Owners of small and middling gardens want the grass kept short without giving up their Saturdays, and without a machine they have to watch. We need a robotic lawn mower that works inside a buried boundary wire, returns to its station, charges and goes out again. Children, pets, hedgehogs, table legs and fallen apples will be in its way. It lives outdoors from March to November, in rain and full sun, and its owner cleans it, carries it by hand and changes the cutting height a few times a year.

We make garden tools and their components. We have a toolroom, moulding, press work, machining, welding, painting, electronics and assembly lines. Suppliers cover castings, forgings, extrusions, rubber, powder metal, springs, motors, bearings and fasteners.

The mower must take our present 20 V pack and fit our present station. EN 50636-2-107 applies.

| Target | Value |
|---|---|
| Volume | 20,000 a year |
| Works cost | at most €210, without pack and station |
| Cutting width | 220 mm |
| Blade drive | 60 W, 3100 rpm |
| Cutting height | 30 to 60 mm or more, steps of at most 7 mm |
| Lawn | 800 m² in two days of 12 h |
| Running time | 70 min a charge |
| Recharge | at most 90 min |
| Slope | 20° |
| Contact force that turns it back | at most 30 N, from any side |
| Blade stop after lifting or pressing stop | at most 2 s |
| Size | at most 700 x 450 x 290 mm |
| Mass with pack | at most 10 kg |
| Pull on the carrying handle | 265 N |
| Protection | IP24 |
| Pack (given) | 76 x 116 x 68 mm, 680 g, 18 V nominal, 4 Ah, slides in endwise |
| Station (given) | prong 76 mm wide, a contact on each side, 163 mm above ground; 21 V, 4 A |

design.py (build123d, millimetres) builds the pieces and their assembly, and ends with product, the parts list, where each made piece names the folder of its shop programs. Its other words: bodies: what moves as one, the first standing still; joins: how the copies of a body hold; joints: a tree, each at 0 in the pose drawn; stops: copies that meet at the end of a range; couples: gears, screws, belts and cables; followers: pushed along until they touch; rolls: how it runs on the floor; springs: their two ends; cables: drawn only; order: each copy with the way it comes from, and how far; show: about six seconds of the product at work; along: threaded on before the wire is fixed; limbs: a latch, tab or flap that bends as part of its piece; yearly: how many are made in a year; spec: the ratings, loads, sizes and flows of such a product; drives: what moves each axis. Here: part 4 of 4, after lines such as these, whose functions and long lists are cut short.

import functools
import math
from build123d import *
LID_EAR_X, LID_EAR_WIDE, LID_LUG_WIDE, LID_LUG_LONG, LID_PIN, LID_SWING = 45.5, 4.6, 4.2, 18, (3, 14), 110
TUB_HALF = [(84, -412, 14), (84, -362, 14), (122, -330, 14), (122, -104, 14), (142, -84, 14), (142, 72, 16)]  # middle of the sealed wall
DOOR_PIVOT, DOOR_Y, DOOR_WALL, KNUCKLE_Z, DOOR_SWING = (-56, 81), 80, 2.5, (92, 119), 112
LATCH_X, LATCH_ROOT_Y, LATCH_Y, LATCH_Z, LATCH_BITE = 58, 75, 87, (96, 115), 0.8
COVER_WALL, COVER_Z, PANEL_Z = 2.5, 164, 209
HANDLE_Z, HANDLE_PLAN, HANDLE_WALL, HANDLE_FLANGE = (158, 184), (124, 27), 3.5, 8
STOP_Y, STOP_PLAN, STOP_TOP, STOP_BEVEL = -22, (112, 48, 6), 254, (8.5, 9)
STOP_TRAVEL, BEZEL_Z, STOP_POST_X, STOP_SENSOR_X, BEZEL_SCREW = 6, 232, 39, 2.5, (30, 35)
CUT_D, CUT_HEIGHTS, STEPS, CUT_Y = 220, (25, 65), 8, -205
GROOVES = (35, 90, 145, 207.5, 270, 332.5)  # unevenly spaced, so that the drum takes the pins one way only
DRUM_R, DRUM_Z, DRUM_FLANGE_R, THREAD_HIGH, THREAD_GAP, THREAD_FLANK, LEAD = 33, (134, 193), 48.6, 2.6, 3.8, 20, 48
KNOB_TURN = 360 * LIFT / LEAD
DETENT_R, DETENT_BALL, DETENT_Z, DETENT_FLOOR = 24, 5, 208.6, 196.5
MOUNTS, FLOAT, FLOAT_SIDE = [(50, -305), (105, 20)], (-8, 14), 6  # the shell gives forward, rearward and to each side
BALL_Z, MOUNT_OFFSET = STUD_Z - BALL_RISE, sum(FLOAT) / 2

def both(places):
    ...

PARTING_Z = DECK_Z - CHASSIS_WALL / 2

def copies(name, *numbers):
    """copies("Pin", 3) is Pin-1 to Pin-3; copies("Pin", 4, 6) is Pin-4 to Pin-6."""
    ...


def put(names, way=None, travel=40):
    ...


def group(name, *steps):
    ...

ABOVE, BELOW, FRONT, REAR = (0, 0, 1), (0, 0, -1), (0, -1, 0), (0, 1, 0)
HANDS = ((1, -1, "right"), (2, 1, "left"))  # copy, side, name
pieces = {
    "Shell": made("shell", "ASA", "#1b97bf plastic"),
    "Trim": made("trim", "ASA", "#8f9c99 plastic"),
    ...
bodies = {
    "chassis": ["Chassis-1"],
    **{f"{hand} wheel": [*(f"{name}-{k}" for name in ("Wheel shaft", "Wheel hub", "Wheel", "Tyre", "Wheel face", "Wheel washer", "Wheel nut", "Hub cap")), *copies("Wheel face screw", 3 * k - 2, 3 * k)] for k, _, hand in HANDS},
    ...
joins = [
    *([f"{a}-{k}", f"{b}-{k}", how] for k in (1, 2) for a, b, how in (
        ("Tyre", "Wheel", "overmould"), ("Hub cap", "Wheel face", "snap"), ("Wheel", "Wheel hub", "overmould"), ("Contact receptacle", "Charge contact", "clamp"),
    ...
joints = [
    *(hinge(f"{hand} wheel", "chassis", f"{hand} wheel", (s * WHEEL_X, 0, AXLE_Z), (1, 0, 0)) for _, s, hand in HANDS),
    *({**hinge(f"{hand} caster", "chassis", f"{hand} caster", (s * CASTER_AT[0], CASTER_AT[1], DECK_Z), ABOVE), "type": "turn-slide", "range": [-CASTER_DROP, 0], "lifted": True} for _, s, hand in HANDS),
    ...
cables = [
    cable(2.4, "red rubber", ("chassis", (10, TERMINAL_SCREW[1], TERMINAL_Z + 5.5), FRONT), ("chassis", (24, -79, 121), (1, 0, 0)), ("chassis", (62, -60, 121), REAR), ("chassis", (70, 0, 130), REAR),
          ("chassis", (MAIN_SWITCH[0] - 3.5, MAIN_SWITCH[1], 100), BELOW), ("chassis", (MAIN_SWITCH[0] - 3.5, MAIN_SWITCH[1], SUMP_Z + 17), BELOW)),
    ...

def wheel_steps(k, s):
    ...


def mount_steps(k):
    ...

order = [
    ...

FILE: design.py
    group("cover", put("Cover-1"), put("Keymat-1", BELOW, 70), put(["Display board-1", "Display glass-1"], BELOW, 70), put(copies("Display screw", 4), BELOW, 70), put("Panel board-1", BELOW, 70), put(copies("Panel board screw", 5), BELOW, 70),
          put(copies("Rain electrode", 2), ABOVE), put(copies("Rain terminal", 2), BELOW, 70), put(copies("Rain nut", 2), BELOW, 70), put(["Panel film-1", "Charge inlet-1", "Vent-1"], ABOVE),
          put("Inlet nut-1", BELOW), put(copies("Stop spring", 2), ABOVE),
          group("stop button", put("Stop button-1"), put("Stop magnet-1", BELOW)), put("@stop button", ABOVE, 60), put("Stop bezel-1", ABOVE, 60), put(copies("Bezel screw", 4), ABOVE, 60),
          *(step for k in (1, 2, 3, 4) for step in mount_steps(k)), put("Perimeter seal-1", BELOW)),
    put("@cover", ABOVE, 100), put(copies("Cover screw", 14), ABOVE),
    put("Detent spring-1", ABOVE), put("Detent ball-1", ABOVE), put("Height knob-1", ABOVE), put("Knob screw-1", ABOVE),
    put("Disc hub-1", BELOW, 60), put("Hub end screw, thread lock-1", BELOW, 60), put("Hub set screw, thread lock-1", (1, 0, 0), 15), put("Blade shield-1", BELOW, 70), put(copies("Shield screw", 3), BELOW, 70),
    group("disc", put("Blade disc-1"), put(copies("Blade insert", 3), BELOW), put(copies("Blade", 3), BELOW), put(copies("Blade screw", 3), BELOW)),
    put("@disc", BELOW, 50), put(copies("Disc screw, thread lock", 3), BELOW),
    *wheel_steps(1, -1), *wheel_steps(2, 1),
    put("Battery-1", REAR, 140), group("door", put("Battery door-1"), put("Door gasket-1", FRONT)), put("@door", REAR), put("Door pin-1", BELOW, 50),
    group("shell", put("Shell-1"), put("Trim-1", ABOVE), put(copies("Trim screw", 8), BELOW), put(["Badge-1", *copies("Lid magnet", 2)], ABOVE), put(["Bump magnet-1", *copies("Ball stud", 4)], BELOW),
          group("socket", put("Nose socket-1"), put(copies("Charge contact", 2), FRONT, 50), put(copies("Contact screw", 2), FRONT, 60), put(copies("Contact receptacle", 2), REAR)),
          put("@socket", FRONT, 80), put(copies("Socket screw", 2), BELOW),
          group("lid", put("Lid-1"), put(copies("Lid magnet", 3, 4), BELOW)), put("@lid", ABOVE), put("Lid pin-1", (-1, 0, 0), 20), put("Lid pin-2", (1, 0, 0), 20)),
    put("Charge plug-1", ABOVE), put("@shell", ABOVE, 200),
]

product = {
    "name": "Robotic lawn mower",
    "yearly": 20000,
    "pieces": pieces,
    "bodies": bodies,
    "joins": joins,
    "joints": joints,
    "drives": [
        *({"joint": f"{hand} wheel", "by": [f"Wheel gearbox-{k}", f"Wheel shaft-{k}"], "rated": 2.5, "peak": 5, "speed": 31.4 * 6} for k, _, hand in HANDS),
        {"joint": "disc", "by": ["Blade motor-1", "Blade motor shaft-1"], "rated": 0.18, "peak": 0.28, "speed": 3100 * 6}],
    "couples": [{"follows": "cutting height", "drive": "knob", "ratio": -LEAD / 360, "starts": len(GROOVES), "between": ["Lift pin-1", "Height drum-1"]}],
    "followers": [{"joint": "detent", "between": ["Detent ball-1", "Height knob-1"], "toward": 1}],
    "limbs": [{"name": "door latch", "of": "Battery door-1", "box": [[LATCH_X - 3, LATCH_ROOT_Y + 2, LATCH_Z[0] - 1], [LATCH_X + 2, LATCH_Y + 12, LATCH_Z[1] + 1]], "at": [LATCH_X - 1, LATCH_ROOT_Y + 2, PARTING_Z], "axis": [0, 0, 1], "range": [0, 7]}],
    "stops": [
        *({"joint": "knob", "at": end, "between": ["Height knob-1", "Cover-1"]} for end in (0, KNOB_TURN)),
        *({"joint": "bump.slide", "at": end, "between": ["Shell-1", "Mount housing-1"]} for end in FLOAT),
        *({"joint": "lid", "at": end, "between": ["Lid-1", "Shell-1"]} for end in (0, LID_SWING)),
        {"joint": "stop", "at": 0, "between": ["Stop button-1", "Stop bezel-1"]}, {"joint": "stop", "at": STOP_TRAVEL, "between": ["Stop button-1", "Cover-1"]},
        {"joint": "battery door", "at": DOOR_SWING, "between": ["Battery door-1", "Chassis-1"]}],
    "springs": [
        *({"copy": f"Mount pillar-{k}", "from": ["chassis", [x, y, COVER_Z]], "to": ["shell", [x, y, BALL_Z]]} for k, (x, y) in enumerate(both(MOUNTS), 1)),
        *({"copy": f"Stop spring-{k}", "from": ["chassis", [s * STOP_POST_X, STOP_Y, PANEL_Z]], "to": ["stop button", [s * STOP_POST_X, STOP_Y, STOP_TOP - 2.5]]} for k, s, _ in HANDS),
        {"copy": "Detent spring-1", "from": ["chassis", [0, CUT_Y + DETENT_R, DETENT_FLOOR]], "to": ["detent", [0, CUT_Y + DETENT_R, DETENT_Z - DETENT_BALL / 2]]}],
    "rolls": {"along": [0, -1, 0], "wheels": [*([f"{hand} wheel", f"Tyre-{k}"] for k, _, hand in HANDS), *([f"{hand} caster wheel", f"Caster wheel-{k}"] for k, _, hand in HANDS)]},
    "cables": cables,
    "order": order,
    "show": [
        {"move": {"lid": 90}, "seconds": 0.8}, {"move": {"knob": KNOB_TURN * 4 / 7}, "seconds": 1}, {"move": {"lid": 0}, "seconds": 0.7},
        {"move": {"roll": 700, "disc": 3600}, "seconds": 2.1, "steady": True}, {"move": {"bump.slide": FLOAT[1] - 2, "disc": 3960}, "seconds": 0.2, "steady": True},
        {"move": {"bump.slide": 0, "roll": 450, "disc": 5400}, "seconds": 0.8, "steady": True}, {"move": {"stop": STOP_TRAVEL, "disc": 5580}, "seconds": 0.3}, {"move": {"stop": 0}, "seconds": 0.2}],
    "spec": {"size": [406, 619, 257], "grams": 9000, "volts": 18, "watts": 60, "run_hours": 1.17, "ip": 24, "use": "outdoor", "rpm": 3100,
             "loads": [{"on": "Cover-1", "newtons": 265, "way": list(REAR), "at": [0, TUB_HALF[-1][1] + HANDLE_PLAN[1], HANDLE_Z[0] + 8]}]},  # three times its weight on the handle
}
